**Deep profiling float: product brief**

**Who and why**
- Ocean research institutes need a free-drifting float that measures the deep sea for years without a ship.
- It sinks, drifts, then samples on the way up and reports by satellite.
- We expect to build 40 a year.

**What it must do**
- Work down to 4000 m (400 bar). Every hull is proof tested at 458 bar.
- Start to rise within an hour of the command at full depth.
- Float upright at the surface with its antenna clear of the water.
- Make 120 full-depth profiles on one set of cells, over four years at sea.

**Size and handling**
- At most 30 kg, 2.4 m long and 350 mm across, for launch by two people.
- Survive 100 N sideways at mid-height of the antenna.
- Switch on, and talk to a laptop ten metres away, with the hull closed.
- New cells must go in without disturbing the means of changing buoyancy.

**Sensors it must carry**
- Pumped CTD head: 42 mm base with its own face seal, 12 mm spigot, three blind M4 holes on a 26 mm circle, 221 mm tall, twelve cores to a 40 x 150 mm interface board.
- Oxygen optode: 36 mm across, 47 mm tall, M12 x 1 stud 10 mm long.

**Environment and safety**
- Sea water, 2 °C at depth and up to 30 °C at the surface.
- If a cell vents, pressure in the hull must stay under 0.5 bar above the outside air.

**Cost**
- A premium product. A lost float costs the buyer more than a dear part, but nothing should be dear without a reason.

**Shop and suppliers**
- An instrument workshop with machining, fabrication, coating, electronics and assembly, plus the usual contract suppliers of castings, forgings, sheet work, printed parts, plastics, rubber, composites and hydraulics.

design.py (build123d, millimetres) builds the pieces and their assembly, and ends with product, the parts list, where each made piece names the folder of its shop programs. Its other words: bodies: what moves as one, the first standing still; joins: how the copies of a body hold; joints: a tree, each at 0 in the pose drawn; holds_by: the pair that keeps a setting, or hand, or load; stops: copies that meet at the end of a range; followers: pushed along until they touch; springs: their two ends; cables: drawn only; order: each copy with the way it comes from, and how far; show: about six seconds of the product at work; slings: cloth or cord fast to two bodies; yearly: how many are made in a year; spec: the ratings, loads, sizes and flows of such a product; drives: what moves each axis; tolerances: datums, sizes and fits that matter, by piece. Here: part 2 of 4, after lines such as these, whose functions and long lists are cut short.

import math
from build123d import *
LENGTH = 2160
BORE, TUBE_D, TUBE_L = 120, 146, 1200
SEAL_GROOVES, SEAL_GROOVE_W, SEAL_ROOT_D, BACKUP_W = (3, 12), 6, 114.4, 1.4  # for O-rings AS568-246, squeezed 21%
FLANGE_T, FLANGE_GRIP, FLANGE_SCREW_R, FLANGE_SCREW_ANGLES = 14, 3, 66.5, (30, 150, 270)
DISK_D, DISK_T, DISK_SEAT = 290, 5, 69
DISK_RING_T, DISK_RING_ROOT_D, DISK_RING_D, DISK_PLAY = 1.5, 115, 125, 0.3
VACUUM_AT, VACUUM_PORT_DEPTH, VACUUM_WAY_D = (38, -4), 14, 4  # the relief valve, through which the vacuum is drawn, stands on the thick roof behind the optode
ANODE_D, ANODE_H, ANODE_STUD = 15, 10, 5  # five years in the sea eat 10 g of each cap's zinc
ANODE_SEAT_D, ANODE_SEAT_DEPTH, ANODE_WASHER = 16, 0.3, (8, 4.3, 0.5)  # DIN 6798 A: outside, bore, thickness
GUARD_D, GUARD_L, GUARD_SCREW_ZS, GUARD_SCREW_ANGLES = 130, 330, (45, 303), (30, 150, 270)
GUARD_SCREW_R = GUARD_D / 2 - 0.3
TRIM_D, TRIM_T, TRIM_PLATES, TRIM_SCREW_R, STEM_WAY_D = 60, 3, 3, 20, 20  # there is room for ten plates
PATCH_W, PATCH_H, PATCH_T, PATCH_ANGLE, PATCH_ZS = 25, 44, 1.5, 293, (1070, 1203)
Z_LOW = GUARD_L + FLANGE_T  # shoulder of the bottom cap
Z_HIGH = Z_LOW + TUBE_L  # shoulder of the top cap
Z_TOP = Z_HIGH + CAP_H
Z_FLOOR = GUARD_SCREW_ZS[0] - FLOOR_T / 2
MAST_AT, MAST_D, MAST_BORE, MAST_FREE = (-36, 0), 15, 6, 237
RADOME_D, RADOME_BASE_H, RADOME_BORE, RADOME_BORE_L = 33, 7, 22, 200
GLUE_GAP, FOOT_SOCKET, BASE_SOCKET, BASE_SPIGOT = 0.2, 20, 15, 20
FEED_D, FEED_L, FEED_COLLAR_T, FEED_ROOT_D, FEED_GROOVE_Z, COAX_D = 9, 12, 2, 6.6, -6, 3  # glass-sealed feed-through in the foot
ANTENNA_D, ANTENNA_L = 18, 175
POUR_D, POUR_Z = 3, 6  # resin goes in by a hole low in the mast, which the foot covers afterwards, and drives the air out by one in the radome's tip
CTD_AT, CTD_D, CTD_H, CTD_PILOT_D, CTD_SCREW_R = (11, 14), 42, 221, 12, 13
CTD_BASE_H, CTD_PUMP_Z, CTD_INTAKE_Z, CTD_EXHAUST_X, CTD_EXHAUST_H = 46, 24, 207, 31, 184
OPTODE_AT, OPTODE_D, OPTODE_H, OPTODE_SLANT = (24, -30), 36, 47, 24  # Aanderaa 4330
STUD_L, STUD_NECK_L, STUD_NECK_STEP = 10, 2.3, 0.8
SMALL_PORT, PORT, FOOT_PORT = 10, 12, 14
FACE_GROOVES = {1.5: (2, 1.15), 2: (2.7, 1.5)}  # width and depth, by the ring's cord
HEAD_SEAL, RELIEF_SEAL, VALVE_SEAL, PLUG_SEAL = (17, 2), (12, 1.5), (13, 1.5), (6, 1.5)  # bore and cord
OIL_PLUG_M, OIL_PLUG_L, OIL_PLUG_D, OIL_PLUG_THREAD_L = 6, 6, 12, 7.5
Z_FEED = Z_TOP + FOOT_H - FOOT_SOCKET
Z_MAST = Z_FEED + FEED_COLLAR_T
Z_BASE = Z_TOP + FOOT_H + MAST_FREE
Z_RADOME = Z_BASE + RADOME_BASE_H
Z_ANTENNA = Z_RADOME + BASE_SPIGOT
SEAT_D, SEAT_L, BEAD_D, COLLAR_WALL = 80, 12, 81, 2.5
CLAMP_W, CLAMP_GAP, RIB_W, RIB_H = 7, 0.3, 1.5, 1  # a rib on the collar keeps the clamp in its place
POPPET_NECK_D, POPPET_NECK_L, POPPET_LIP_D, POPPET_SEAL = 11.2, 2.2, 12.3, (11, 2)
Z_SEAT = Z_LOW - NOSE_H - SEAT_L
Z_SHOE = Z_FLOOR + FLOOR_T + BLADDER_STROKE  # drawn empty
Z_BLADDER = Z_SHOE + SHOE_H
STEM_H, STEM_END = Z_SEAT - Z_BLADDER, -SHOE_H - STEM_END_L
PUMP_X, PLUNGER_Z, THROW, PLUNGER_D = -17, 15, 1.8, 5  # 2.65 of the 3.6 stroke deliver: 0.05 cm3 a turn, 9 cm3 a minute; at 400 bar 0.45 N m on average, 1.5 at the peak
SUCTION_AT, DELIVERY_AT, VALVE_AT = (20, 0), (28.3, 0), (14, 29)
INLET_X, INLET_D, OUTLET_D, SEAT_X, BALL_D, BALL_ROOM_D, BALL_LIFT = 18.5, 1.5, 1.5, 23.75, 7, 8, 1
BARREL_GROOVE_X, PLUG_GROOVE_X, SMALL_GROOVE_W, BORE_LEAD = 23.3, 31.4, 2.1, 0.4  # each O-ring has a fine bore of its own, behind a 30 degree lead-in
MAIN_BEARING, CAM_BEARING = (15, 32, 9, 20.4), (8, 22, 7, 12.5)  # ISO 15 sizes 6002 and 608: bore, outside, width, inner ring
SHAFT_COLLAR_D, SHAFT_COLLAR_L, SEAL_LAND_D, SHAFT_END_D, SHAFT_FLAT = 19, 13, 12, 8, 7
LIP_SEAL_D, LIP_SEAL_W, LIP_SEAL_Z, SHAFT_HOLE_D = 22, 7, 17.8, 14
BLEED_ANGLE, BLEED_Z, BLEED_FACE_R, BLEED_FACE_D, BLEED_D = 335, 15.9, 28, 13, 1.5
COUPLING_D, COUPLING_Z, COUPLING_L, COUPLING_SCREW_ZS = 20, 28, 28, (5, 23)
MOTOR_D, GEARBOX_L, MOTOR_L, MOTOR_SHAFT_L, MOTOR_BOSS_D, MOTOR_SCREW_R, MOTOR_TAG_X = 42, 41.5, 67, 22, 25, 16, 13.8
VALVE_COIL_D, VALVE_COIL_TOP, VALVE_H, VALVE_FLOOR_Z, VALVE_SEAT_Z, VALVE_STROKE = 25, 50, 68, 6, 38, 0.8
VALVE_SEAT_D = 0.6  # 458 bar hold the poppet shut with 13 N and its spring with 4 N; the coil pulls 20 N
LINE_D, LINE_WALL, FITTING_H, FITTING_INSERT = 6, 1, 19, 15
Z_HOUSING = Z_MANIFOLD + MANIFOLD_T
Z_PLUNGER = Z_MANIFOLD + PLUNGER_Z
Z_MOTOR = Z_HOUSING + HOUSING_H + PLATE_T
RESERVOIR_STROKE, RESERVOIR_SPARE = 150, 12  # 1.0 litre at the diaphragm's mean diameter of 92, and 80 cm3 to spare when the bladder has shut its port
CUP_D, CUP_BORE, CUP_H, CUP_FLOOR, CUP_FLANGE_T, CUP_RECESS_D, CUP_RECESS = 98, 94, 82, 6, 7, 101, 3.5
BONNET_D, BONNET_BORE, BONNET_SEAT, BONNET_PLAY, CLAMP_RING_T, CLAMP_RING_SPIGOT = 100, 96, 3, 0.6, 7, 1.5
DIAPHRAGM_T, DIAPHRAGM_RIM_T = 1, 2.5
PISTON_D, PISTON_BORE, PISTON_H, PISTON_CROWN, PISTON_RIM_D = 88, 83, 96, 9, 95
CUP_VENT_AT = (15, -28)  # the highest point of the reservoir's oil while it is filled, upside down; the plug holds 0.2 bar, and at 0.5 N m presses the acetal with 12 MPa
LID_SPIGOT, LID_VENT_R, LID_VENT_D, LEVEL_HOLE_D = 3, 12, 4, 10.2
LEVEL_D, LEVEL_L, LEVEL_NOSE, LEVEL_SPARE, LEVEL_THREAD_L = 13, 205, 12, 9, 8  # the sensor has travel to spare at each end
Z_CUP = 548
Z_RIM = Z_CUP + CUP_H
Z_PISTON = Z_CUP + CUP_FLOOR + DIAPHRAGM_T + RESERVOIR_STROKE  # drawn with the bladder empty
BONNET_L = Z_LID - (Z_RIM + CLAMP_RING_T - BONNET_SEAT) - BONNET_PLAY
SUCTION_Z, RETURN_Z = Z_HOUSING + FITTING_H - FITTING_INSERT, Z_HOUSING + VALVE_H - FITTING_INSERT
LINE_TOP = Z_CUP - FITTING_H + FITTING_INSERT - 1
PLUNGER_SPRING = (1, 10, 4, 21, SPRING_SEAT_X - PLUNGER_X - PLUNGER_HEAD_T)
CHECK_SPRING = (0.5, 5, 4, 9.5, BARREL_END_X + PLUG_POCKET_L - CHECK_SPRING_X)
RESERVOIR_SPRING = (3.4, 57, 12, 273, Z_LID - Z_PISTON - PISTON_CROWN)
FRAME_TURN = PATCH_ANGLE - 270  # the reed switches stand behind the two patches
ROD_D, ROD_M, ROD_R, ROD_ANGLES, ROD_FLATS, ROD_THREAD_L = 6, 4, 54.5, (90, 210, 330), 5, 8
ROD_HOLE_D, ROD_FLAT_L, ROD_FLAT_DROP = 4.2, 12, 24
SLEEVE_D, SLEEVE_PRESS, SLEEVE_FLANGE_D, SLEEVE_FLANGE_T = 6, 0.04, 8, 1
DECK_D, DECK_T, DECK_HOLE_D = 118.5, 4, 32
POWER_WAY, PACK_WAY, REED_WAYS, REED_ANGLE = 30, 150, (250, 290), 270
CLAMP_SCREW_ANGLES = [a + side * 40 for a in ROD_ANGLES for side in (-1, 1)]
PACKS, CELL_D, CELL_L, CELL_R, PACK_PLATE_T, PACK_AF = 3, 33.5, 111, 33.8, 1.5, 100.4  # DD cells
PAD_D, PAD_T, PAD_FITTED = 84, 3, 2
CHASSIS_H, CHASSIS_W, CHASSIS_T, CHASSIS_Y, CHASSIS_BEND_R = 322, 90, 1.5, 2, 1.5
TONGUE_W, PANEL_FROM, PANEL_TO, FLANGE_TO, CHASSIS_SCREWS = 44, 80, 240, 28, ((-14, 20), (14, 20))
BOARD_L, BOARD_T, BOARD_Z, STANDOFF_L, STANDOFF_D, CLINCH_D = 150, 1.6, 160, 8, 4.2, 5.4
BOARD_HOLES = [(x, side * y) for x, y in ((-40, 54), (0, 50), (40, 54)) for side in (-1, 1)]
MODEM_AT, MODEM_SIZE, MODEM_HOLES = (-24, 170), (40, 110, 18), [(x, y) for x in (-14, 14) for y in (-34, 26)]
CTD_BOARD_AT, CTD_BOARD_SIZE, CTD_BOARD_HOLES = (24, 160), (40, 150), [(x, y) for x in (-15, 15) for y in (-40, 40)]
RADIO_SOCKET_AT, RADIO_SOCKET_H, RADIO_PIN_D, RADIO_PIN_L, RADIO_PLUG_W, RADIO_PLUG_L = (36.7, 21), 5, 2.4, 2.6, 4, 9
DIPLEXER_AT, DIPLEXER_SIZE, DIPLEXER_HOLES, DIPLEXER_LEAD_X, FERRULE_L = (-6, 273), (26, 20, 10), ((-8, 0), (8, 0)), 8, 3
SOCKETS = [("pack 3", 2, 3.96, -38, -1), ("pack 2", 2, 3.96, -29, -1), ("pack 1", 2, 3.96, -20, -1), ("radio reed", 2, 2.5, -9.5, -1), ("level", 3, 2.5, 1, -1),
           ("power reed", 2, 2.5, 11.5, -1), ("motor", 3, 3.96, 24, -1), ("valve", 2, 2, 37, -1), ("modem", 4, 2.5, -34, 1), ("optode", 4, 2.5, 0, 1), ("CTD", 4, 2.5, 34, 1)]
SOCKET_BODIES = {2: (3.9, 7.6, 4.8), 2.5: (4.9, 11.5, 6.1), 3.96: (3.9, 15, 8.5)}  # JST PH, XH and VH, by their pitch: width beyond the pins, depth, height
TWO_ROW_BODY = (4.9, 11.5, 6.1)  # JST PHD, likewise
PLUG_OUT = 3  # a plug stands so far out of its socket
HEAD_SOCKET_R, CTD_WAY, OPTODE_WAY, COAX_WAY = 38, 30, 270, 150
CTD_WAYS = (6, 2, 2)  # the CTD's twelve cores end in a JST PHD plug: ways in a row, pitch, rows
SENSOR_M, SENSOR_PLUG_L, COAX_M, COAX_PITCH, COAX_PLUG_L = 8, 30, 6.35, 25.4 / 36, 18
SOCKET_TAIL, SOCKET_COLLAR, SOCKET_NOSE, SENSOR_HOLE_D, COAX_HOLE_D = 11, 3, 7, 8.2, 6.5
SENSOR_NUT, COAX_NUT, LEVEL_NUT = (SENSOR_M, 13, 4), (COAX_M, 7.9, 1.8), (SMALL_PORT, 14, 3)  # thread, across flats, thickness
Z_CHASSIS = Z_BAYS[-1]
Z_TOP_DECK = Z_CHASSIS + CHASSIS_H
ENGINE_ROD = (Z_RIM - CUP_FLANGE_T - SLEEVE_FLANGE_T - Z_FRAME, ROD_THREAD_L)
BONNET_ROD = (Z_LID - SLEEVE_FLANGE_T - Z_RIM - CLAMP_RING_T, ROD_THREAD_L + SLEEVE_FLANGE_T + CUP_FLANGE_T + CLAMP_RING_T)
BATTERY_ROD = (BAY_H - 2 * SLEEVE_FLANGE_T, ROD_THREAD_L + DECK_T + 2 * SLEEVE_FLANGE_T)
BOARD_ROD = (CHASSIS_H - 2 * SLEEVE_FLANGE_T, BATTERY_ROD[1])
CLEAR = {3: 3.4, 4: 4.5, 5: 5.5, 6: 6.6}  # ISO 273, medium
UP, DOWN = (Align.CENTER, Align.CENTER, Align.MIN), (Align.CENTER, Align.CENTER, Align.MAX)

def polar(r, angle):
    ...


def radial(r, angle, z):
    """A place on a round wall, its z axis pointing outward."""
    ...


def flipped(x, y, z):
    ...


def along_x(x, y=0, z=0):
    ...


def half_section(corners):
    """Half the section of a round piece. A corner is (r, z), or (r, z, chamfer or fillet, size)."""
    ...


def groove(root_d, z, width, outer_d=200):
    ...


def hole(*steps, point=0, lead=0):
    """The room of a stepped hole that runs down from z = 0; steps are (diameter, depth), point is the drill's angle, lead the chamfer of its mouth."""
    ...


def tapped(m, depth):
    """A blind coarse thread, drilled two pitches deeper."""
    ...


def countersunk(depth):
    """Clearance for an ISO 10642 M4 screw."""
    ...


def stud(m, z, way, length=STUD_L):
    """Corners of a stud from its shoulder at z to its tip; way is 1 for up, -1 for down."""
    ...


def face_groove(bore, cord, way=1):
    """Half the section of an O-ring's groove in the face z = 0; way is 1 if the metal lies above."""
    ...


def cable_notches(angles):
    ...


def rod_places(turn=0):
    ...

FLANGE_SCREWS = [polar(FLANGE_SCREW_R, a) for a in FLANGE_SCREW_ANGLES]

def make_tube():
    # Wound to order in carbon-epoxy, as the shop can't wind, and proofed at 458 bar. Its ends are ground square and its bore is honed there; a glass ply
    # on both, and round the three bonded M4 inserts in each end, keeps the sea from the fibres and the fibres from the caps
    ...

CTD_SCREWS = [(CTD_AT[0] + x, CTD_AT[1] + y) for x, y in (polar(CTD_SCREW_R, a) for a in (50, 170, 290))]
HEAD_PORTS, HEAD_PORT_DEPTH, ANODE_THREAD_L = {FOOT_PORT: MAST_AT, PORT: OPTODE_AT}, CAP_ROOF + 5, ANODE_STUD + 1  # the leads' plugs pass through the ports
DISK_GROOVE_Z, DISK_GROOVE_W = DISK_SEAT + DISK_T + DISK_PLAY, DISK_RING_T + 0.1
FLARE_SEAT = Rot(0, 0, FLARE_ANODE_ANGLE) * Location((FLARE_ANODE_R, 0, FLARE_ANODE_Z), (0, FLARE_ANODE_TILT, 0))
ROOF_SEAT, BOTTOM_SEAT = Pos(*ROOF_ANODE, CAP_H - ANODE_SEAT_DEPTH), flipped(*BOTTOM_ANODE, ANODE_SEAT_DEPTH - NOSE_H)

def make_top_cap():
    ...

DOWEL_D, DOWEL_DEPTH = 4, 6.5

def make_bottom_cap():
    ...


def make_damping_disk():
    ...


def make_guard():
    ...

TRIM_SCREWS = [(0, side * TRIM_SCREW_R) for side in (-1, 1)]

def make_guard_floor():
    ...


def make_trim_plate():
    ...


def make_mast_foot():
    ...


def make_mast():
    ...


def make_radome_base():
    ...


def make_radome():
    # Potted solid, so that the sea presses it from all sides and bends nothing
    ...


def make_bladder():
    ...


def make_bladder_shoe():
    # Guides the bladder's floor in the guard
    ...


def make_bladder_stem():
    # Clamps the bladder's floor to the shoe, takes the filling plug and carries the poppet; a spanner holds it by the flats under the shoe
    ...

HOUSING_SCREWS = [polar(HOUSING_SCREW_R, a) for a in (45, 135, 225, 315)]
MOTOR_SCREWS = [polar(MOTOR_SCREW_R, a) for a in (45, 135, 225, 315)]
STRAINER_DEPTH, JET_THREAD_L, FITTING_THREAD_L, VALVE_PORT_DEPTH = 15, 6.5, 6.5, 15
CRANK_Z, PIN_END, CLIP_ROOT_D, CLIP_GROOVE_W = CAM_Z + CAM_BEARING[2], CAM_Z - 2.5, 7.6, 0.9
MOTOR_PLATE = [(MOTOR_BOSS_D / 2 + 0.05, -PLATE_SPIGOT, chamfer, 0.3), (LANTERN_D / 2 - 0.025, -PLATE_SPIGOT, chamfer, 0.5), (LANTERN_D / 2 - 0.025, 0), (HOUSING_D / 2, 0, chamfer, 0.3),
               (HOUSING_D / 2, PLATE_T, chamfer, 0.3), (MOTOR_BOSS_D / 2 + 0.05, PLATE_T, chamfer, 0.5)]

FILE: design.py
def make_motor_plate():
    with BuildPart() as plate:
        revolve(half_section(MOTOR_PLATE), Axis.Z)
        with Locations(*HOUSING_SCREWS, *MOTOR_SCREWS):
            Hole(CLEAR[4] / 2)
    return plate.part


def sleeve(outside, bore, length):
    with BuildPart() as piece:
        with BuildSketch():
            Circle(outside / 2)
            Circle(bore / 2, mode=Mode.SUBTRACT)
        extrude(amount=length)
    return piece.part


def spring(wire, outside, coils, free, fitted):
    return sleeve(outside, outside - 2 * wire, fitted)


def make_plunger_spring():
    return spring(*PLUNGER_SPRING)


def make_check_spring():
    return spring(*CHECK_SPRING)


def make_suction_line():
    return sleeve(LINE_D, LINE_D - 2 * LINE_WALL, LINE_TOP - SUCTION_Z)


def make_return_line():
    return sleeve(LINE_D, LINE_D - 2 * LINE_WALL, LINE_TOP - RETURN_Z)


# ================================================================ reservoir
RESERVOIR_CUP = [(0, 0), (CUP_D / 2, 0, chamfer, 1), (CUP_D / 2, CUP_H - CUP_FLANGE_T), (DECK_D / 2, CUP_H - CUP_FLANGE_T, chamfer, 0.5), (DECK_D / 2, CUP_H, chamfer, 0.5), (CUP_RECESS_D / 2, CUP_H, chamfer, 0.3),
                 (CUP_RECESS_D / 2, CUP_H - CUP_RECESS), (CUP_BORE / 2, CUP_H - CUP_RECESS, fillet, 1), (CUP_BORE / 2, CUP_FLOOR, fillet, 2), (0, CUP_FLOOR)]
CUP_PORTS = SUCTION_AT, VALVE_AT, CUP_VENT_AT


def make_reservoir_cup():
    with BuildPart() as cup:
        revolve(half_section(RESERVOIR_CUP), Axis.Z)
        with Locations(*CUP_PORTS):
            Hole(3)  # M6
        with Locations(*rod_places(FRAME_TURN)):
            Hole(SLEEVE_D / 2)
        with Locations(*[polar(ROD_R, a + FRAME_TURN) for a in CLAMP_SCREW_ANGLES]):
            Hole(1.5)  # M3
        extrude(cable_notches([POWER_WAY + FRAME_TURN]), amount=CUP_H, mode=Mode.SUBTRACT)
    return cup.part


CROWN_Z = Z_PISTON - DIAPHRAGM_T - (Z_RIM - CUP_RECESS)
ROLL_Z = CROWN_Z + 10 + RESERVOIR_SPARE / 2
DIAPHRAGM_OUTSIDE = [(CUP_RECESS_D / 2 - 0.2, 0), (CUP_RECESS_D / 2 - 0.2, DIAPHRAGM_RIM_T), (BONNET_BORE / 2, DIAPHRAGM_RIM_T), (BONNET_BORE / 2, ROLL_Z, fillet, 1.9), (PISTON_D / 2, ROLL_Z, fillet, 1.9),
                     (PISTON_D / 2, CROWN_Z + DIAPHRAGM_T, fillet, 4), (0, CROWN_Z + DIAPHRAGM_T)]
DIAPHRAGM_INSIDE = [(0, CROWN_Z), (PISTON_D / 2 + DIAPHRAGM_T, CROWN_Z, fillet, 5), (PISTON_D / 2 + DIAPHRAGM_T, ROLL_Z - DIAPHRAGM_T, fillet, 0.9),
                    (BONNET_BORE / 2 - DIAPHRAGM_T, ROLL_Z - DIAPHRAGM_T, fillet, 0.9), (BONNET_BORE / 2 - DIAPHRAGM_T, 0)]


def make_diaphragm():
    with BuildPart() as diaphragm:
        revolve(half_section(DIAPHRAGM_OUTSIDE + DIAPHRAGM_INSIDE), Axis.Z)
    return diaphragm.part


CLAMP_RING = [(BONNET_BORE / 2, -CLAMP_RING_SPIGOT, chamfer, 0.3), (CUP_RECESS_D / 2 - 0.1, -CLAMP_RING_SPIGOT, chamfer, 0.3), (CUP_RECESS_D / 2 - 0.1, 0), (DECK_D / 2, 0, chamfer, 0.5), (DECK_D / 2, CLAMP_RING_T, chamfer, 0.5),
              ((BONNET_D + BONNET_PLAY) / 2, CLAMP_RING_T, chamfer, 0.3), ((BONNET_D + BONNET_PLAY) / 2, CLAMP_RING_T - BONNET_SEAT), (BONNET_BORE / 2, CLAMP_RING_T - BONNET_SEAT, chamfer, 0.3)]


def make_clamp_ring():
    with BuildPart() as ring:
        revolve(half_section(CLAMP_RING), Axis.Z)
        with Locations(*rod_places()):
            Hole(ROD_HOLE_D / 2)
        with Locations(*[polar(ROD_R, a) for a in CLAMP_SCREW_ANGLES]):
            Hole(CLEAR[3] / 2)
        extrude(cable_notches([POWER_WAY]), amount=CLAMP_RING_T, mode=Mode.SUBTRACT)
    return ring.part


def make_bonnet():
    return sleeve(BONNET_D, BONNET_BORE, BONNET_L)


SPRING_POCKET_D = RESERVOIR_SPRING[1] + 2
RESERVOIR_PISTON = [(0, 0), (PISTON_D / 2, 0, fillet, 4), (PISTON_D / 2, PISTON_H - 4), (PISTON_RIM_D / 2, PISTON_H - 4, chamfer, 0.8), (PISTON_RIM_D / 2, PISTON_H, chamfer, 0.8),
                    (PISTON_BORE / 2, PISTON_H, chamfer, 1), (PISTON_BORE / 2, PISTON_CROWN + LID_SPIGOT, fillet, 2),
                    (SPRING_POCKET_D / 2, PISTON_CROWN + LID_SPIGOT, chamfer, 0.5), (SPRING_POCKET_D / 2, PISTON_CROWN), (0, PISTON_CROWN)]


def make_reservoir_piston():
    with BuildPart() as piston:
        revolve(half_section(RESERVOIR_PISTON), Axis.Z)
        Hole(2)  # M4, for the level sensor's rod
    return piston.part


def make_reservoir_spring():
    return spring(*RESERVOIR_SPRING)


RESERVOIR_LID = [(0, 0), (SPRING_POCKET_D / 2, 0), (SPRING_POCKET_D / 2, -LID_SPIGOT, chamfer, 0.5), ((BONNET_BORE - BONNET_PLAY) / 2, -LID_SPIGOT, chamfer, 0.8), ((BONNET_BORE - BONNET_PLAY) / 2, 0),
                 (DECK_D / 2, 0, chamfer, 0.5), (DECK_D / 2, DECK_T, chamfer, 0.5), (0, DECK_T)]


def make_reservoir_lid():
    with BuildPart() as lid:
        revolve(half_section(RESERVOIR_LID), Axis.Z)
        Hole(LEVEL_HOLE_D / 2)
        with PolarLocations(LID_VENT_R, 2):
            Hole(LID_VENT_D / 2)
        with Locations(*rod_places()):
            Hole(SLEEVE_D / 2)
        extrude(cable_notches([POWER_WAY]), amount=DECK_T, mode=Mode.SUBTRACT)
    return lid.part


# ================================================================ frame
ROD_NECK_D, ROD_NECK_L, ROD_TAP_L = 3.1, 1.6, 9.5


def rod_outline(length, stud_length):
    return [(0, -stud_length), (ROD_M / 2, -stud_length, chamfer, 0.5), (ROD_M / 2, -ROD_NECK_L), (ROD_NECK_D / 2, -ROD_NECK_L), (ROD_NECK_D / 2, 0), (ROD_D / 2, 0, chamfer, 0.2), (ROD_D / 2, length, chamfer, 0.2), (0, length)]


def rod(length, stud_length):
    """A frame rod with a stud below, a tapped hole above and spanner flats."""
    with BuildPart() as piece:
        revolve(half_section(rod_outline(length, stud_length)), Axis.Z)
        with Locations((0, 0, length)):
            add(tapped(ROD_M, ROD_TAP_L), mode=Mode.SUBTRACT)
        with Locations(*[(side * (ROD_FLATS / 2 + 1), 0, length - ROD_FLAT_DROP) for side in (-1, 1)]):
            Box(2, ROD_D, ROD_FLAT_L, mode=Mode.SUBTRACT)
    return piece.part


def make_engine_rod():
    return rod(*ENGINE_ROD)


def make_bonnet_rod():
    return rod(*BONNET_ROD)


def make_battery_rod():
    return rod(*BATTERY_ROD)


def make_board_rod():
    return rod(*BOARD_ROD)


DECK_SLEEVE_L, CUP_SLEEVE_L = DECK_T / 2, CUP_FLANGE_T


def sleeve_outline(length):
    """z = 0 is the face of the flange that lies on the acetal."""
    bore, body, flange = ROD_HOLE_D / 2, (SLEEVE_D + SLEEVE_PRESS) / 2, SLEEVE_FLANGE_D / 2
    return [(bore, -SLEEVE_FLANGE_T), (flange, -SLEEVE_FLANGE_T), (flange, 0), (body, 0), (body, length, chamfer, 0.3), (bore, length)]


def make_deck_sleeve():
    # Two meet in the middle of each hole
    with BuildPart() as piece:
        revolve(half_section(sleeve_outline(DECK_SLEEVE_L)), Axis.Z)
    return piece.part


def make_cup_sleeve():
    # Reaches from the engine rod to the clamp ring
    with BuildPart() as piece:
        revolve(half_section(sleeve_outline(CUP_SLEEVE_L)), Axis.Z)
    return piece.part


DECK_WAYS = (POWER_WAY, PACK_WAY, *REED_WAYS)
SENSOR_SOCKETS, COAX_SOCKET = [polar(HEAD_SOCKET_R, a) for a in (CTD_WAY, OPTODE_WAY)], polar(HEAD_SOCKET_R, COAX_WAY)


def make_deck():
    with BuildPart() as deck:
        Cylinder(DECK_D / 2, DECK_T, align=UP)
        extrude(cable_notches(DECK_WAYS), amount=DECK_T, mode=Mode.SUBTRACT)
        Hole(DECK_HOLE_D / 2)
        with Locations(*rod_places()):
            Hole(SLEEVE_D / 2)
        with Locations(polar(ROD_R, REED_ANGLE)):
            Hole(2.5)  # M5, for a reed switch
        with Locations(*SENSOR_SOCKETS):
            Hole(SENSOR_HOLE_D / 2)
        with Locations(COAX_SOCKET):
            Hole(COAX_HOLE_D / 2)
        with Locations(*[(*at, DECK_T) for at in CHASSIS_SCREWS]):
            add(countersunk(DECK_T), mode=Mode.SUBTRACT)
    return deck.part


def make_pack_pad():
    return sleeve(PAD_D, DECK_HOLE_D, PAD_T)


FRONT_STANDOFFS = [(x, BOARD_Z + y) for x, y in BOARD_HOLES]
BACK_STANDOFFS = [(CTD_BOARD_AT[0] + x, CTD_BOARD_AT[1] + y) for x, y in CTD_BOARD_HOLES]
MODEM_SCREWS = [(MODEM_AT[0] + x, MODEM_AT[1] + y) for x, y in MODEM_HOLES]
DIPLEXER_SCREWS = [(DIPLEXER_AT[0] + x, DIPLEXER_AT[1] + y) for x, y in DIPLEXER_HOLES]
CHASSIS_CORNER = 4


def make_chassis():
    back = CHASSIS_Y + CHASSIS_T
    with BuildPart() as chassis:
        with BuildSketch(Plane.YZ) as channel:  # a tongue at each end is bent back to meet a deck
            Polygon((CHASSIS_Y, 0), (FLANGE_TO, 0), (FLANGE_TO, CHASSIS_T), (back, CHASSIS_T), (back, CHASSIS_H - CHASSIS_T), (FLANGE_TO, CHASSIS_H - CHASSIS_T), (FLANGE_TO, CHASSIS_H), (CHASSIS_Y, CHASSIS_H), align=None)
            fillet(channel.vertices().group_by(Axis.X)[1], CHASSIS_BEND_R)
            fillet(channel.vertices().group_by(Axis.X)[0], CHASSIS_BEND_R + CHASSIS_T)
        extrude(amount=TONGUE_W / 2, both=True)
        with BuildSketch(Plane.XZ.offset(-back)):
            with Locations((0, (PANEL_FROM + PANEL_TO) / 2)):
                RectangleRounded(CHASSIS_W, PANEL_TO - PANEL_FROM, CHASSIS_CORNER)
        extrude(amount=CHASSIS_T)
        with Locations(*[Plane.XZ * Location(at) for at in FRONT_STANDOFFS + BACK_STANDOFFS]):
            Hole(STANDOFF_D / 2)
        with Locations(*[Plane.XZ * Location(at) for at in MODEM_SCREWS + DIPLEXER_SCREWS]):
            Hole(CLEAR[3] / 2)
        with Locations(*CHASSIS_SCREWS):
            Hole(CLINCH_D / 2)
    return chassis.part


BOARD_CORNER, BOARD_HOLE_D = 2, 3.2
PIN_SETBACK, POWER_PIN_D = {2: 6.25, 2.5: 9.2, 3.96: 14.9}, 1.7  # from the board's edge to a socket's pins, by their pitch
POWER_PINS = [(x + (k - (ways - 1) / 2) * pitch, edge * (BOARD_L / 2 - PIN_SETBACK[pitch])) for _, ways, pitch, x, edge in SOCKETS if pitch > 3 for k in range(ways)]


def make_controller():
    with BuildPart() as board:
        with BuildSketch():
            RectangleRounded(CHASSIS_W, BOARD_L, BOARD_CORNER)
            with Locations(*BOARD_HOLES):
                Circle(BOARD_HOLE_D / 2, mode=Mode.SUBTRACT)
            with Locations(*POWER_PINS):
                Circle(POWER_PIN_D / 2, mode=Mode.SUBTRACT)
        extrude(amount=BOARD_T)
    return board.part


# ================================================================ bought units
CTD_SEAL = (32, 2)


def make_ctd():
    """Pumped CTD: pump housing, conductivity cell in its perforated guard, intake duct and exhaust pipe."""
    step, r = 165, CTD_D / 2
    with BuildPart() as ctd:
        revolve(half_section([(r - 2, CTD_BASE_H), (r, CTD_BASE_H), (r, step - 8), (r - 4, step), (r - 4, CTD_H, fillet, 7), (0, CTD_H), (0, CTD_H - 3), (r - 6, CTD_H - 3, fillet, 5), (r - 6, step), (r - 2, step - 8)]), Axis.Z)
        with Locations(*[radial(r + 1, a, z) for a in (0, 90, 180, 270) for z in (78, 136, 172, 187, 202)], *[radial(r + 1, a, z) for a in (45, 135, 225, 315) for z in (60, 92, 122, 148)]):
            add(hole((10, 9)), mode=Mode.SUBTRACT)
        revolve(half_section([(0, -8), (CTD_PILOT_D / 2 - 0.03, -8, chamfer, 0.5), (CTD_PILOT_D / 2 - 0.03, 0), (r, 0), (r, CTD_BASE_H - 2), (r - 0.6, CTD_BASE_H - 1), (r, CTD_BASE_H), (0, CTD_BASE_H)]), Axis.Z)
        revolve(face_groove(*CTD_SEAL), Axis.Z, mode=Mode.SUBTRACT)
        Cylinder(8, CTD_H - 2, align=UP)  # the cell
        with Locations(along_x(-9, 0, CTD_INTAKE_Z)):
            Cylinder(5, 18)
        with Locations(along_x(CTD_EXHAUST_X / 2, 0, CTD_PUMP_Z + 4)):
            Cylinder(5.5, CTD_EXHAUST_X)
        with Locations((CTD_EXHAUST_X, 0, CTD_PUMP_Z - 3)):
            Cylinder(6, CTD_EXHAUST_H - CTD_PUMP_Z + 3, align=UP)
        with Locations(Location((CTD_EXHAUST_X, 0, CTD_EXHAUST_H - 7), (90, 0, 0))):  # the exhaust blows both ways, so it gives no thrust
            Cylinder(4.5, 28)
            Cylinder(2, 28, mode=Mode.SUBTRACT)
        with Locations((r + 2.5, 0, 105), (r + 2.5, 0, 150)):
            Box(8, 6, 6)
        with Locations((0, 0, CTD_PUMP_Z - 6)):  # pump chamber and water way
            Cylinder(1.55, 6, align=UP, mode=Mode.SUBTRACT)
        with Locations((0, 0, CTD_PUMP_Z)):
            Cylinder(12, 9, align=UP, mode=Mode.SUBTRACT)
            Cylinder(2, CTD_INTAKE_Z - CTD_PUMP_Z + 3, align=UP, mode=Mode.SUBTRACT)
        with Locations(along_x(-9, 0, CTD_INTAKE_Z)):
            Cylinder(1.8, 18, mode=Mode.SUBTRACT)
        with Locations(along_x(CTD_EXHAUST_X / 2, 0, CTD_PUMP_Z + 4)):
            Cylinder(2, CTD_EXHAUST_X, mode=Mode.SUBTRACT)
        with Locations((CTD_EXHAUST_X, 0, CTD_PUMP_Z + 1)):
            Cylinder(2.5, CTD_EXHAUST_H - CTD_PUMP_Z - 5, align=UP, mode=Mode.SUBTRACT)
        with Locations(*[flipped(x - CTD_AT[0], y - CTD_AT[1], 0) for x, y in CTD_SCREWS]):
            add(hole((4, 11)), mode=Mode.SUBTRACT)
    return ctd.part


def make_ctd_intake():
    with BuildPart() as intake:  # titanium sheath round the thermistor
        revolve(half_section([(1.8, 0), (5, 0), (5, 6, chamfer, 1.5), (1.8, 6)]), Axis.Z)
    return intake.part


def make_ctd_impeller():
    with BuildPart() as impeller:
        revolve(half_section([(0, -6), (1.5, -6), (1.5, 0.5), (11, 0.5), (11, 2), (2.5, 2), (2.5, 6), (0, 6)]), Axis.Z)
        with Locations((0, 0, 2)), PolarLocations(6.4, 6):
            Box(9, 1, 5.5, align=UP)
    return impeller.part


def make_optode():
    top = Location((0, 0, OPTODE_H), (0, OPTODE_SLANT, 0))
    with BuildPart() as optode:
        revolve(half_section([(0, -STUD_L), *stud(PORT, 0, -1)[::-1], (OPTODE_D / 2, 0, chamfer, 1), (OPTODE_D / 2, 2 * OPTODE_H), (0, 2 * OPTODE_H)]), Axis.Z)
        split(bisect_by=Plane(top), keep=Keep.BOTTOM)
        fillet(optode.faces().sort_by(Axis.Z)[-1].edges(), 2)
        with Locations(top):  # sensing foil
            add(hole((18, 0.8), lead=0.6), mode=Mode.SUBTRACT)
        with Locations(radial(OPTODE_D / 2, 300, 15)):  # thermistor
            add(hole((8, 4)), mode=Mode.SUBTRACT)
    return optode.part


def make_antenna():
    with BuildPart() as antenna:  # the helices on their solid former; the slot lets the resin pass
        Cylinder(ANTENNA_D / 2, ANTENNA_L, align=UP)
        chamfer(antenna.edges().filter_by(GeomType.CIRCLE), 0.5)
        Box(ANTENNA_D + 1, 4, 3, align=UP, mode=Mode.SUBTRACT)
    return antenna.part


def make_potting():
    """Fills the radome round the antenna, the mast round the cable, and the filling hole and the vent, where it is cut off flush; z = 0 is the antenna's foot."""
    antenna, low, high = make_antenna(), Z_MAST - Z_ANTENNA, RADOME_BORE_L - BASE_SPIGOT
    with BuildPart() as resin:
        with Locations(flipped(0, 0, 0)):
            add(hole((RADOME_BORE, high), point=118))
        Cylinder(POUR_D / 2 - 0.02, LENGTH - Z_ANTENNA, align=UP)
        Cylinder(MAST_BORE / 2 - 0.02, -low, align=DOWN)
        with Locations(along_x(0, 0, low + POUR_Z)):
            Cylinder(POUR_D / 2 - 0.02, MAST_D / 2 - 0.2, align=UP)
        add(antenna, mode=Mode.SUBTRACT)
        with Locations((0, 0, low)):
            Cylinder(COAX_D / 2 + 0.1, 3 - low, align=UP, mode=Mode.SUBTRACT)
    return resin.part


def make_feed_through():
    r = FEED_D / 2 - 0.025
    with BuildPart() as body:
        revolve(half_section([(0, -FEED_L), (r, -FEED_L, chamfer, 0.4), (r, 0), (MAST_D / 2, 0, chamfer, 0.3), (MAST_D / 2, FEED_COLLAR_T), (0, FEED_COLLAR_T)]), Axis.Z)
        revolve(groove(FEED_ROOT_D, FEED_GROOVE_Z, SMALL_GROOVE_W), Axis.Z, mode=Mode.SUBTRACT)
    return body.part


def make_relief_valve():
    """The sea and the vacuum hold its poppet shut; gas from a cell or a leak opens it. A pump's adapter lifts the poppet to draw the vacuum."""
    with BuildPart() as valve:
        revolve(half_section([(2, -STUD_L), *stud(SMALL_PORT, 0, -1)[::-1], (9, 0), (9, 3, chamfer, 0.5), (0, 3), (0, -2), (2, -2)]), Axis.Z)
        with BuildSketch(Plane.XY.offset(3)):
            RegularPolygon(7, 6, major_radius=False)
        extrude(amount=6)
        revolve(groove(9, 8, 1, 10.5), Axis.Z, mode=Mode.SUBTRACT)  # the gap round the poppet
        revolve(face_groove(*RELIEF_SEAL), Axis.Z, mode=Mode.SUBTRACT)
    return valve.part


def make_oil_plug():
    with BuildPart() as plug:
        revolve(half_section([(0, -OIL_PLUG_L), (OIL_PLUG_M / 2, -OIL_PLUG_L, chamfer, 0.6), (OIL_PLUG_M / 2, 0), (OIL_PLUG_D / 2, 0), (OIL_PLUG_D / 2, 2.5, chamfer, 0.2), (0, 2.5)]), Axis.Z)
        with BuildSketch(Plane.XY.offset(2.5)):
            RegularPolygon(4, 6, major_radius=False)
        extrude(amount=4)
        revolve(face_groove(*PLUG_SEAL), Axis.Z, mode=Mode.SUBTRACT)
    return plug.part


def make_anode():
    with BuildPart() as anode:
        revolve(half_section([(0, -ANODE_STUD), (2, -ANODE_STUD, chamfer, 0.4), (2, 0), (ANODE_D / 2, 0), (ANODE_D / 2, ANODE_H, fillet, 1.5), (0, ANODE_H)]), Axis.Z)
        with Locations((0, 0, ANODE_H)):
            Box(ANODE_D + 1, 1.2, 2, align=DOWN, mode=Mode.SUBTRACT)
    return anode.part


def make_magnet_patch():
    with BuildPart() as patch:
        with BuildSketch(Plane.YZ):
            RectangleRounded(PATCH_W, PATCH_H, 2)
        extrude(amount=TUBE_D)
        Cylinder(TUBE_D / 2 + PATCH_T, 2 * PATCH_H, mode=Mode.INTERSECT)
        Cylinder(TUBE_D / 2, 2 * PATCH_H, mode=Mode.SUBTRACT)
    return patch.part


def make_ear_clamp():
    inside = SEAT_D + 2 * COLLAR_WALL - 1
    with BuildPart() as clamp:
        with BuildSketch():
            Circle(inside / 2 + 0.6)
            with Locations((inside / 2 + 1.5, 0)):
                RectangleRounded(5, 9, 1)
                RectangleRounded(3.8, 7.8, 0.4, mode=Mode.SUBTRACT)
            Circle(inside / 2, mode=Mode.SUBTRACT)
        extrude(amount=CLAMP_W)
    return clamp.part


def make_gearbox():
    with BuildPart() as box:
        revolve(half_section([(0, -GEARBOX_L), (MOTOR_D / 2, -GEARBOX_L, chamfer, 0.4), (MOTOR_D / 2, 0, chamfer, 0.4), (MOTOR_BOSS_D / 2, 0), (MOTOR_BOSS_D / 2, 2.5), (4.1, 2.5), (4.1, -8), (0, -8)]), Axis.Z)
        for z in (-9, 2 - GEARBOX_L):  # joints of front cover, ring gear and motor flange
            revolve(groove(MOTOR_D - 0.8, z, 0.5), Axis.Z, mode=Mode.SUBTRACT)
        with Locations(*MOTOR_SCREWS):
            add(hole((4, 8)), mode=Mode.SUBTRACT)
    return box.part


def make_motor():
    end = -GEARBOX_L - MOTOR_L
    with BuildPart() as motor:
        revolve(half_section([(0, end - 2), (6.7, end - 2), (6.7, end), (MOTOR_D / 2 - 0.1, end, fillet, 1.2), (MOTOR_D / 2 - 0.1, -GEARBOX_L), (0, -GEARBOX_L)]), Axis.Z)
        with Locations((MOTOR_TAG_X, 0, end), (-MOTOR_TAG_X, 0, end)):
            Box(0.5, 3.8, 6, align=DOWN)
    return motor.part


def make_motor_shaft():
    with BuildPart() as shaft:
        revolve(half_section([(0, -8), (SHAFT_END_D / 2, -8), (SHAFT_END_D / 2, MOTOR_SHAFT_L, chamfer, 0.4), (0, MOTOR_SHAFT_L)]), Axis.Z)
        with Locations((SHAFT_FLAT, 0, MOTOR_SHAFT_L)):
            Box(SHAFT_END_D, SHAFT_END_D, 16, align=DOWN, mode=Mode.SUBTRACT)
    return shaft.part


def make_coupling():
    with BuildPart() as coupling:
        revolve(half_section([(SHAFT_END_D / 2, 0, chamfer, 0.3), (COUPLING_D / 2, 0, chamfer, 0.5), (COUPLING_D / 2, COUPLING_L, chamfer, 0.5), (SHAFT_END_D / 2, COUPLING_L, chamfer, 0.3)]), Axis.Z)
        with Locations(*[Location((0, 0, COUPLING_L / 2 + 2 * k - 3), 90 * k) * Location((3, 0, 0)) for k in range(4)]):  # the slits that let it flex
            Box(18, COUPLING_D + 1, 0.8, mode=Mode.SUBTRACT)
        with Locations(*[radial(COUPLING_D / 2, 0, z) for z in COUPLING_SCREW_ZS]):
            add(hole((4, COUPLING_D / 2)), mode=Mode.SUBTRACT)
    return coupling.part


def push_in_socket(top):
    """Corners of a push-in socket from its mouth down; the collet's teeth and the seal bite into the line."""
    r, grip = LINE_D / 2, LINE_D / 2 - 0.045
    return [(r + 0.1, top), (r + 0.1, top - 3), (grip, top - 3.5), (grip, top - FITTING_INSERT), (1.5, top - FITTING_INSERT)]

def make_valve():
    """Normally closed solenoid seat valve: the inlet is in its stud, the outlet a push-in socket on top. The seat lies at the outlet, so the sea presses it shut."""
    width, seat_r = FACE_GROOVES[VALVE_SEAL[1]][0], VALVE_SEAT_D / 2
    with BuildPart() as valve:
        revolve(half_section([(1.5, -STUD_L), *stud(PORT, 0, -1)[::-1], (9.5, 0), (9.5, 8), (VALVE_COIL_D / 2, 8, chamfer, 0.5), (VALVE_COIL_D / 2, VALVE_COIL_TOP, chamfer, 1), (6, VALVE_COIL_TOP), (6, VALVE_H, chamfer, 0.6),
                              *push_in_socket(VALVE_H), (1.5, VALVE_SEAT_Z + 1.5), (seat_r, VALVE_SEAT_Z + 1.5), (seat_r, VALVE_SEAT_Z), (5, VALVE_SEAT_Z), (5, VALVE_FLOOR_Z), (1.5, VALVE_FLOOR_Z)]), Axis.Z)
        with BuildSketch():
            RegularPolygon(9.5, 6, major_radius=False)
            Circle(9, mode=Mode.SUBTRACT)
        extrude(amount=8)
        revolve(face_groove(VALVE_SEAL[0] + 2 * (VALVE_SEAL[1] - width), VALVE_SEAL[1]), Axis.Z, mode=Mode.SUBTRACT)  # the oil presses the ring outward
    return valve.part


def make_valve_poppet():
    foot, tip = VALVE_FLOOR_Z + VALVE_STROKE, VALVE_SEAT_Z + VALVE_SEAT_D / 2
    with BuildPart() as poppet:
        revolve(half_section([(1.5, foot), (4.95, foot), (4.95, 28), (3, 28), (3, tip - 3), (0, tip), (0, 33), (1.5, 33)]), Axis.Z)
        with Locations(along_x(0, 0, 31)):  # oil way
            Hole(1.2)
    return poppet.part


def make_restrictor():
    with BuildPart() as jet:
        revolve(half_section([(1.2, -5), (2.5, -5, chamfer, 0.5), (2.5, 0), (4, 0), (4, 3, chamfer, 0.3), (1.2, 3), (1.2, 0), (0.25, 0), (0.25, -1.5), (1.2, -1.5)]), Axis.Z)
        with Locations((0, 0, 3)):
            Box(9, 1, 1.2, align=DOWN, mode=Mode.SUBTRACT)
    return jet.part


def make_strainer():
    with BuildPart() as strainer:
        revolve(half_section([(0, 0), (2.45, 0), (2.45, STRAINER_DEPTH - 5.2), (2.1, STRAINER_DEPTH - 5.2), (2.1, 0.4), (0, 0.4)]), Axis.Z)
        with PolarLocations(0.85, 3):
            Hole(0.6)
    return strainer.part


def make_fitting():
    with BuildPart() as fitting:
        revolve(half_section([(1.5, -5), (3, -5, chamfer, 0.6), (3, 0), (5.9, 0), (5.9, FITTING_H - 2.5, chamfer, 0.6), (4, FITTING_H - 2.5), (4, FITTING_H - 1.4), (5, FITTING_H - 1.4), (5, FITTING_H, chamfer, 0.3),
                              *push_in_socket(FITTING_H)]), Axis.Z)
        with BuildSketch():
            RegularPolygon(6, 6, major_radius=False, rotation=30)
            Circle(5, mode=Mode.SUBTRACT)
        extrude(amount=4)
    return fitting.part


def make_lip_seal():
    r, h, w = SEAL_LAND_D / 2, (LIP_SEAL_D - SEAL_LAND_D) / 2, LIP_SEAL_W
    ring = [(0.93, 0), (1, 0.1), (1, 0.9), (0.93, 1), (0.76, 1), (0.72, 0.95), (0.72, 0.28)]
    lip = [(0.3, 0.28), (0.25, 0.42), (0.3, 0.56), (0.3, 0.76), (0.36, 0.8), (0.36, 0.88), (0.3, 0.95), (0.23, 0.95), (0, 0.72), (0.205, 0.28), (0.22, 0)]
    with BuildPart() as seal:
        revolve(half_section([(r + a * h, b * w) for a, b in ring] + [(r + a * w, b * w) for a, b in lip]), Axis.Z)
    return seal.part


def make_circlip():
    inner = CLIP_ROOT_D / 2
    with BuildPart() as clip:
        with BuildSketch():
            with Locations((0, 0.3)):
                Circle(inner + 1.2)
            with Locations((-2.1, -2.3), (2.1, -2.3)):
                Rectangle(2.4, 7, align=(Align.CENTER, Align.MAX))
            Circle(inner + 3.2, mode=Mode.INTERSECT)
            Circle(inner, mode=Mode.SUBTRACT)
            Rectangle(1.8, 10, align=(Align.CENTER, Align.MAX), mode=Mode.SUBTRACT)
            with Locations((-2.1, -5.4), (2.1, -5.4)):
                Circle(0.6, mode=Mode.SUBTRACT)
        extrude(amount=0.8)
    return clip.part


def make_level_sensor():
    with BuildPart() as sensor:
        revolve(half_section([(2.05, -LEVEL_NOSE), (SMALL_PORT / 2, -LEVEL_NOSE, chamfer, 0.6), (SMALL_PORT / 2, 0), (LEVEL_D / 2, 0), (LEVEL_D / 2, LEVEL_L, chamfer, 1), (0, LEVEL_L), (0, LEVEL_L - 10), (2.05, LEVEL_L - 10)]), Axis.Z)
    return sensor.part


def make_level_rod():
    top = RESERVOIR_SPRING[4] + DECK_T + LEVEL_L - 10 - RESERVOIR_SPARE - LEVEL_SPARE
    with BuildPart() as piece:
        revolve(half_section([(0, -LEVEL_THREAD_L), (2, -LEVEL_THREAD_L, chamfer, 0.4), (2, 0), (4, 0), (4, 4), (2, 4), (2, top), (0, top)]), Axis.Z)
    return piece.part


def make_battery_pack():
    """Six DD cells between two end plates, with a fuse and diodes in the lead's outlet."""
    with BuildPart() as pack:
        with BuildSketch(Plane.XY, Plane.XY.offset(PACK_PLATE_T + CELL_L)) as plate:
            RegularPolygon(PACK_AF / 2, 6, major_radius=False)
            fillet(plate.vertices(), 21)
            Circle(15, mode=Mode.SUBTRACT)
        extrude(amount=PACK_PLATE_T)
        with Locations((0, 0, PACK_PLATE_T)):
            with PolarLocations(CELL_R, 6):
                Cylinder(CELL_D / 2, CELL_L, align=UP)
            with PolarLocations(43, 1, PACK_WAY):
                Box(10, 10, 30, align=UP)
    return pack.part


REED_L = 42


def make_reed_switch():
    with BuildPart() as reed:
        revolve(half_section([(0, -5), (2.5, -5, chamfer, 0.5), (2.5, 0), (3.5, 0), (3.5, REED_L, chamfer, 0.5), (0, REED_L)]), Axis.Z)
    return reed.part


def socket_size(ways, pitch, rows):
    """Width, depth and height of a side-entry socket."""
    beyond, depth, height = SOCKET_BODIES[pitch] if rows == 1 else TWO_ROW_BODY
    return (ways - 1) * pitch + beyond, depth, height


def socket(ways, pitch, rows=1):
    """Stands on z = 0 with its mouth at y = 0, open to -y; the slot is the plug's key."""
    w, depth, h = socket_size(ways, pitch, rows)
    with BuildPart() as body:
        Box(w, depth, h, align=(Align.CENTER, Align.MIN, Align.MIN))
        with Locations((0, 0, h / 2)):
            Box(w - 1.6, 12, h - 1.6, mode=Mode.SUBTRACT)
        with Locations((0, 0, h)):
            Box(1.6, 12, 2, mode=Mode.SUBTRACT)
    return body.part


def plug(ways, pitch, rows=1):
    w, _, h = socket_size(ways, pitch, rows)
    with BuildPart() as body:
        with Locations((0, 6, h / 2)):
            Box(w - 1.56, 6 + PLUG_OUT, h - 1.56, align=(Align.CENTER, Align.MAX, Align.CENTER))
            Box(1.4, 6, h / 2, align=(Align.CENTER, Align.MAX, Align.MIN))
    return body.part


def panel_socket(m, flats):
    with BuildPart() as body:
        revolve(half_section([(0, -SOCKET_TAIL), (m / 2, -SOCKET_TAIL, chamfer, 0.5), (m / 2, SOCKET_COLLAR + SOCKET_NOSE, chamfer, 0.5), (0, SOCKET_COLLAR + SOCKET_NOSE)]), Axis.Z)
        with BuildSketch():
            RegularPolygon(flats / 2, 6, major_radius=False)
        extrude(amount=SOCKET_COLLAR)
    return body.part


def panel_nut(m, flats, thickness):
    with BuildPart() as nut:
        with BuildSketch():
            RegularPolygon(flats / 2, 6, major_radius=False)
            Circle(m / 2, mode=Mode.SUBTRACT)
        extrude(amount=-thickness)
    return nut.part


def screw_plug(m, nut_d, length):
    """A lead's plug with its coupling nut; z = 0 is the nose of its socket."""
    with BuildPart() as body:
        revolve(half_section([(0, 0), (m / 2, 0), (m / 2, 1 - SOCKET_NOSE), (nut_d / 2, 1 - SOCKET_NOSE, chamfer, 0.4), (nut_d / 2, 3, chamfer, 0.4), (m / 2, 3), (m / 2 - 1, length), (0, length)]), Axis.Z)
    return body.part


MODEM_SOCKET_X, MODEM_COAX_X, CTD_SOCKET_XS = -10, 10, (-10, 10)


def make_modem():
    w, length, h = MODEM_SIZE
    with BuildPart() as modem:
        Box(w, length - 12, h, align=UP)
        fillet(modem.edges().filter_by(Axis.Z), 2)
        Box(w, length + 12, 4, align=UP)
        with Locations(Location((-MODEM_SOCKET_X, length / 2 + 6, 4), 180)):
            add(socket(4, 2.5))
        with Locations(Location((-MODEM_COAX_X, length / 2 - 6, 12), (-90, 0, 0))):  # SMA jack with its plug
            Cylinder(4, 14, align=UP)
        with Locations(*[flipped(x, y, 0) for x, y in MODEM_HOLES]):
            add(hole((3, 7)), mode=Mode.SUBTRACT)
    return modem.part


def make_diplexer():
    """Its three leads leave by ferrules: the modem's below, the antenna's above, the radio's at the side."""
    w, length, h = DIPLEXER_SIZE
    with BuildPart() as case:
        Box(w, length, h, align=UP)
        fillet(case.edges().filter_by(Axis.Z), 1.5)
        with Locations(Location((DIPLEXER_LEAD_X, 0, h / 2), (90, 0, 0))):
            Cylinder(2, length + 2 * FERRULE_L)
        with Locations(along_x(-w / 2, 0, h / 2)):
            Cylinder(2, FERRULE_L, align=DOWN)
        with Locations(*[flipped(x, y, 0) for x, y in DIPLEXER_HOLES]):
            add(hole((3, 7)), mode=Mode.SUBTRACT)
    return case.part


def make_radio_socket():
    with BuildPart() as jack:  # MMCX, IEC 61169-52
        Box(3.5, 3.5, 1.5, align=UP)
        Cylinder(1.7, RADIO_SOCKET_H, align=UP)
        with Locations((0, 0, RADIO_SOCKET_H)):
            add(hole((RADIO_PIN_D, RADIO_PIN_L + 0.2), lead=0.3), mode=Mode.SUBTRACT)
    return jack.part


def make_radio_plug():
    """An angled plug; z = 0 is the mouth of its jack, and the lead leaves toward +y."""
    with BuildPart() as body:
        Box(RADIO_PLUG_W, RADIO_PLUG_W, RADIO_PLUG_W, align=UP)
        Cylinder(RADIO_PIN_D / 2, RADIO_PIN_L, align=DOWN)
        with Locations(Location((0, 0, RADIO_PLUG_W / 2), (-90, 0, 0))):
            Cylinder(1.7, RADIO_PLUG_L, align=UP)
    return body.part


def make_ctd_board():
    w, length = CTD_BOARD_SIZE
    with BuildPart() as board:
        Box(w, length, BOARD_T, align=UP)
        with Locations((0, 0, BOARD_T)):
            Box(30, 44, 7, align=UP)  # screen over the oscillators
            with Locations((0, -58), (0, 46)):
                Box(14, 14, 2, align=UP)
        for x, size in zip(CTD_SOCKET_XS, ((4, 2.5), CTD_WAYS)):
            with Locations(Location((x, length / 2, BOARD_T), 180)):
                add(socket(*size))
        with Locations(*CTD_BOARD_HOLES):
            Hole(BOARD_HOLE_D / 2)
    return board.part


def make_desiccant():
    with BuildPart() as sachet:
        Box(40, 50, 10, align=UP)
        fillet(sachet.edges() - sachet.faces().sort_by(Axis.Z)[0].edges(), 3)
    return sachet.part


# ================================================================ standard parts
# O-rings are 90 Shore A. Screws, set screws and rods inside the hull go in with threadlocker. Stainless and titanium threads in the sea go in with an insulating paste; the anodes' studs take none.
def screw(m, length, head, key, depth):
    """head: corners from the shank to the top face."""
    with BuildPart() as piece:
        revolve(half_section([(0, -length), (m / 2, -length, chamfer, 0.12 * m), *head, (0, head[-1][1])]), Axis.Z)
        with BuildSketch(Plane.XY.offset(head[-1][1])):
            RegularPolygon(key / 2, 6, major_radius=False)
        extrude(amount=-depth, mode=Mode.SUBTRACT)
    return piece.part


def cap_screw(m, length):
    head, key = {3: (5.5, 2.5), 4: (7, 3), 5: (8.5, 4), 6: (10, 5)}[m]
    return screw(m, length, [(m / 2, 0), (head / 2, 0), (head / 2, m, chamfer, 0.1 * m)], key, 0.55 * m)


def flat_screw(length):
    return screw(4, length, [(2, -2.48), (4.48, 0)], 2.5, 1.76)


def o_ring(bore, cord):
    with BuildPart() as ring:
        Torus((bore + cord) / 2, cord / 2)
    return ring.part


def inner_ring(bore, outside, width, shoulder):
    with BuildPart() as ring:
        revolve(half_section([(bore / 2, 0, chamfer, 0.3), (shoulder / 2, 0), (shoulder / 2, width), (bore / 2, width, chamfer, 0.3)]), Axis.Z)
    return ring.part


def outer_ring(bore, outside, width, shoulder):
    land = outside / 2 - 0.3 * (outside - bore) / 2
    with BuildPart() as ring:  # with its balls and cage
        revolve(half_section([(shoulder / 2 + 0.05, 0.3), (land, 0.3), (land, 0), (outside / 2, 0, chamfer, 0.3), (outside / 2, width, chamfer, 0.3), (land, width), (land, width - 0.3), (shoulder / 2 + 0.05, width - 0.3)]), Axis.Z)
    return ring.part


def make_check_ball():
    with BuildPart() as ball:
        Sphere(BALL_D / 2)
    return ball.part


def make_dowel():
    with BuildPart() as pin:
        Cylinder(DOWEL_D / 2, 12, align=UP)
        chamfer(pin.edges().filter_by(GeomType.CIRCLE), 0.4)
    return pin.part


def make_clinch_nut():
    with BuildPart() as nut:
        revolve(half_section([(2, -0.9), (CLINCH_D / 2, -0.9), (CLINCH_D / 2, 0), (3.95, 0), (3.95, 2), (2, 2)]), Axis.Z)
    return nut.part


# ================================================================ places
FRAME = Rot(0, 0, FRAME_TURN)
PANEL_FRONT = FRAME * Location(Plane.XZ.shift_origin((0, 0, Z_CHASSIS)).offset(-CHASSIS_Y))  # x across, y up, z out of the chassis
PANEL_BACK = FRAME * Location(Plane((0, CHASSIS_Y + CHASSIS_T, Z_CHASSIS), x_dir=(-1, 0, 0), z_dir=(0, 1, 0)))
BOARD = PANEL_FRONT * Pos(0, BOARD_Z, STANDOFF_L - CHASSIS_T)
MODEM = PANEL_BACK * Pos(-MODEM_AT[0], MODEM_AT[1], 0)
CTD_BOARD = PANEL_BACK * Pos(-CTD_BOARD_AT[0], CTD_BOARD_AT[1], STANDOFF_L - CHASSIS_T)
DIPLEXER = PANEL_BACK * Pos(-DIPLEXER_AT[0], DIPLEXER_AT[1], 0)
RADIO_SOCKET = BOARD * Pos(*RADIO_SOCKET_AT, BOARD_T)
RADIO_PLUG = RADIO_SOCKET * Pos(0, 0, RADIO_SOCKET_H)
SOCKET_AT = {name: BOARD * Location((x, edge * BOARD_L / 2, BOARD_T), 90 + 90 * edge) for name, _, _, x, edge in SOCKETS}
MODEM_SOCKET = MODEM * Location((-MODEM_SOCKET_X, MODEM_SIZE[1] / 2 + 6, 4), 180)
CTD_SOCKETS = [CTD_BOARD * Location((x, CTD_BOARD_SIZE[1] / 2, BOARD_T), 180) for x in CTD_SOCKET_XS]
VACUUM_PORT = Pos(*VACUUM_AT, Z_TOP)
ANODE_SEATS = Pos(0, 0, Z_HIGH) * FLARE_SEAT, Pos(0, 0, Z_HIGH) * ROOF_SEAT, Pos(0, 0, Z_LOW) * BOTTOM_SEAT
PUMP = Pos(PUMP_X, 0, Z_HOUSING)
OIL_PORTS = flipped(0, 0, Z_BLADDER + STEM_END), PUMP * radial(BLEED_FACE_R, BLEED_ANGLE, BLEED_Z), flipped(*CUP_VENT_AT, Z_CUP)  # of bladder, crankcase and reservoir
CARTRIDGE = along_x(0, 0, Z_PLUNGER)
MOTOR = flipped(PUMP_X, 0, Z_MOTOR)
TOP_DECK = FRAME * Pos(0, 0, Z_TOP_DECK + DECK_T)
ON_SOCKET = Pos(0, 0, SOCKET_COLLAR + SOCKET_NOSE)
IN_GROOVE = {cord: Pos(0, 0, depth / 2) for cord, (_, depth) in FACE_GROOVES.items()}
SEAL_ZS = [(shoulder, way, start) for shoulder, way in ((Z_LOW, 1), (Z_HIGH, -1)) for start in SEAL_GROOVES]


def sockets(ways, pitch):
    return [SOCKET_AT[name] for name, *size, _, _ in SOCKETS if size == [ways, pitch]]


if __name__ == "__main__":
    anode, deck, pack, pad, trim_plate = make_anode(), make_deck(), make_battery_pack(), make_pack_pad(), make_trim_plate()
    engine_rod, bonnet_rod, battery_rod, board_rod = make_engine_rod(), make_bonnet_rod(), make_battery_rod(), make_board_rod()
    deck_sleeve, cup_sleeve, anode_washer = make_deck_sleeve(), make_cup_sleeve(), sleeve(*ANODE_WASHER)
    patch, oil_plug, fitting, reed, clinch_nut = make_magnet_patch(), make_oil_plug(), make_fitting(), make_reed_switch(), make_clinch_nut()
    hull_seal, backup_ring, standoff = o_ring(113.9, 3.53), sleeve(BORE - 0.04, SEAL_ROOT_D, BACKUP_W), sleeve(STANDOFF_D, 3, STANDOFF_L)
    head_seal, plug_seal, face_seal = o_ring(*HEAD_SEAL), o_ring(*PLUG_SEAL), o_ring(6, 1.5)
    main_inner, main_outer = inner_ring(*MAIN_BEARING), outer_ring(*MAIN_BEARING)
    m3x6, m3x16, m4x10, m4x14, m4x35, m5x20, m6x50 = (cap_screw(*size) for size in ((3, 6), (3, 16), (4, 10), (4, 14), (4, 35), (5, 20), (6, 50)))
    flat_m4x10, flat_m4x12, flat_m4x16, set_screw = flat_screw(10), flat_screw(12), flat_screw(16), screw(4, 6, [(2, 0)], 2, 2)
    socket_2, plug_2, socket_4, plug_4 = socket(2, 2.5), plug(2, 2.5), socket(4, 2.5), plug(4, 2.5)
    power_socket, power_plug = socket(2, 3.96), plug(2, 3.96)
    sensor_socket, sensor_nut, sensor_plug = panel_socket(SENSOR_M, 10), panel_nut(*SENSOR_NUT), screw_plug(SENSOR_M, 10, SENSOR_PLUG_L)
    assembly = Compound(children=[
        Pos(0, 0, Z_LOW) * make_tube(),  # Tube-1
        Pos(0, 0, Z_HIGH) * make_top_cap(),  # Top cap-1
        Pos(0, 0, Z_LOW) * make_bottom_cap(),  # Bottom cap-1
        *[Pos(0, 0, z + way * (start + (SEAL_GROOVE_W - BACKUP_W) / 2)) * hull_seal for z, way, start in SEAL_ZS],  # Hull O-ring
        *[Pos(0, 0, z + way * (start + SEAL_GROOVE_W - BACKUP_W / 2 - 0.05) - BACKUP_W / 2) * backup_ring for z, way, start in SEAL_ZS],  # Backup ring
        *[flipped(*at, Z_LOW - FLANGE_GRIP) * m4x10 for at in FLANGE_SCREWS],  # Cap screw
        *[Pos(*at, Z_HIGH + FLANGE_GRIP) * m4x10 for at in FLANGE_SCREWS],  # Cap screw
        Pos(0, 0, Z_HIGH + DISK_SEAT) * make_damping_disk(),  # Damping disk-1
        Pos(0, 0, Z_HIGH + DISK_GROOVE_Z) * sleeve(DISK_RING_D, DISK_RING_ROOT_D, DISK_RING_T),  # Disk ring-1
        *[Location((0, 0, z), PATCH_ANGLE) * patch for z in PATCH_ZS],  # Magnet patch
        VACUUM_PORT * make_relief_valve(),  # Relief valve-1
        VACUUM_PORT * IN_GROOVE[1.5] * o_ring(*RELIEF_SEAL),  # Relief O-ring-1
        *[at * anode_washer for at in ANODE_SEATS],  # Anode washer
        *[at * Pos(0, 0, ANODE_WASHER[2]) * anode for at in ANODE_SEATS],  # Anode
        *[at * oil_plug for at in OIL_PORTS],  # Oil plug
        *[at * IN_GROOVE[1.5] * plug_seal for at in OIL_PORTS],  # Plug O-ring
        Pos(0, 0, 0) * make_guard(),  # Guard-1
        Pos(0, 0, Z_FLOOR) * make_guard_floor(),  # Guard floor-1
        *[radial(GUARD_SCREW_R, a, GUARD_SCREW_ZS[0]) * flat_m4x16 for a in GUARD_SCREW_ANGLES],  # Guard screw
        *[radial(GUARD_SCREW_R, a, GUARD_SCREW_ZS[1]) * flat_m4x12 for a in GUARD_SCREW_ANGLES],  # Nose screw
        *[Pos(0, 0, Z_FLOOR - (k + 1) * TRIM_T) * trim_plate for k in range(TRIM_PLATES)],  # Trim plate
        *[flipped(*at, Z_FLOOR - TRIM_PLATES * TRIM_T) * m5x20 for at in TRIM_SCREWS],  # Trim screw
        Pos(0, 0, Z_BLADDER) * make_bladder(),  # Bladder-1
        Pos(0, 0, Z_SHOE) * make_bladder_shoe(),  # Bladder shoe-1
        Pos(0, 0, Z_BLADDER) * make_bladder_stem(),  # Bladder stem-1
        Pos(0, 0, Z_SEAT + 0.85) * o_ring(*POPPET_SEAL),  # Poppet O-ring-1
        Pos(0, 0, Z_SEAT + SEAT_L - CLAMP_GAP - CLAMP_W) * make_ear_clamp(),  # Ear clamp-1
        Pos(*MAST_AT, Z_TOP) * make_mast_foot(),  # Mast foot-1
        *[flipped(*at, Z_TOP) * IN_GROOVE[2] * head_seal for at in HEAD_PORTS.values()],  # Head O-ring
        Pos(*MAST_AT, Z_FEED) * make_feed_through(),  # Feed-through-1
        Pos(*MAST_AT, Z_FEED + FEED_GROOVE_Z + SMALL_GROOVE_W / 2) * o_ring(6.5, 1.5),  # Feed-through O-ring-1
        Pos(*MAST_AT, Z_MAST) * make_mast(),  # Mast-1
        Pos(*MAST_AT, Z_BASE) * make_radome_base(),  # Radome base-1
        Pos(*MAST_AT, Z_ANTENNA) * make_antenna(),  # Antenna-1
        Pos(*MAST_AT, Z_ANTENNA) * make_potting(),  # Potting-1
        Pos(*MAST_AT, Z_RADOME) * make_radome(),  # Radome-1
        Pos(*CTD_AT, Z_TOP) * make_ctd(),  # CTD-1
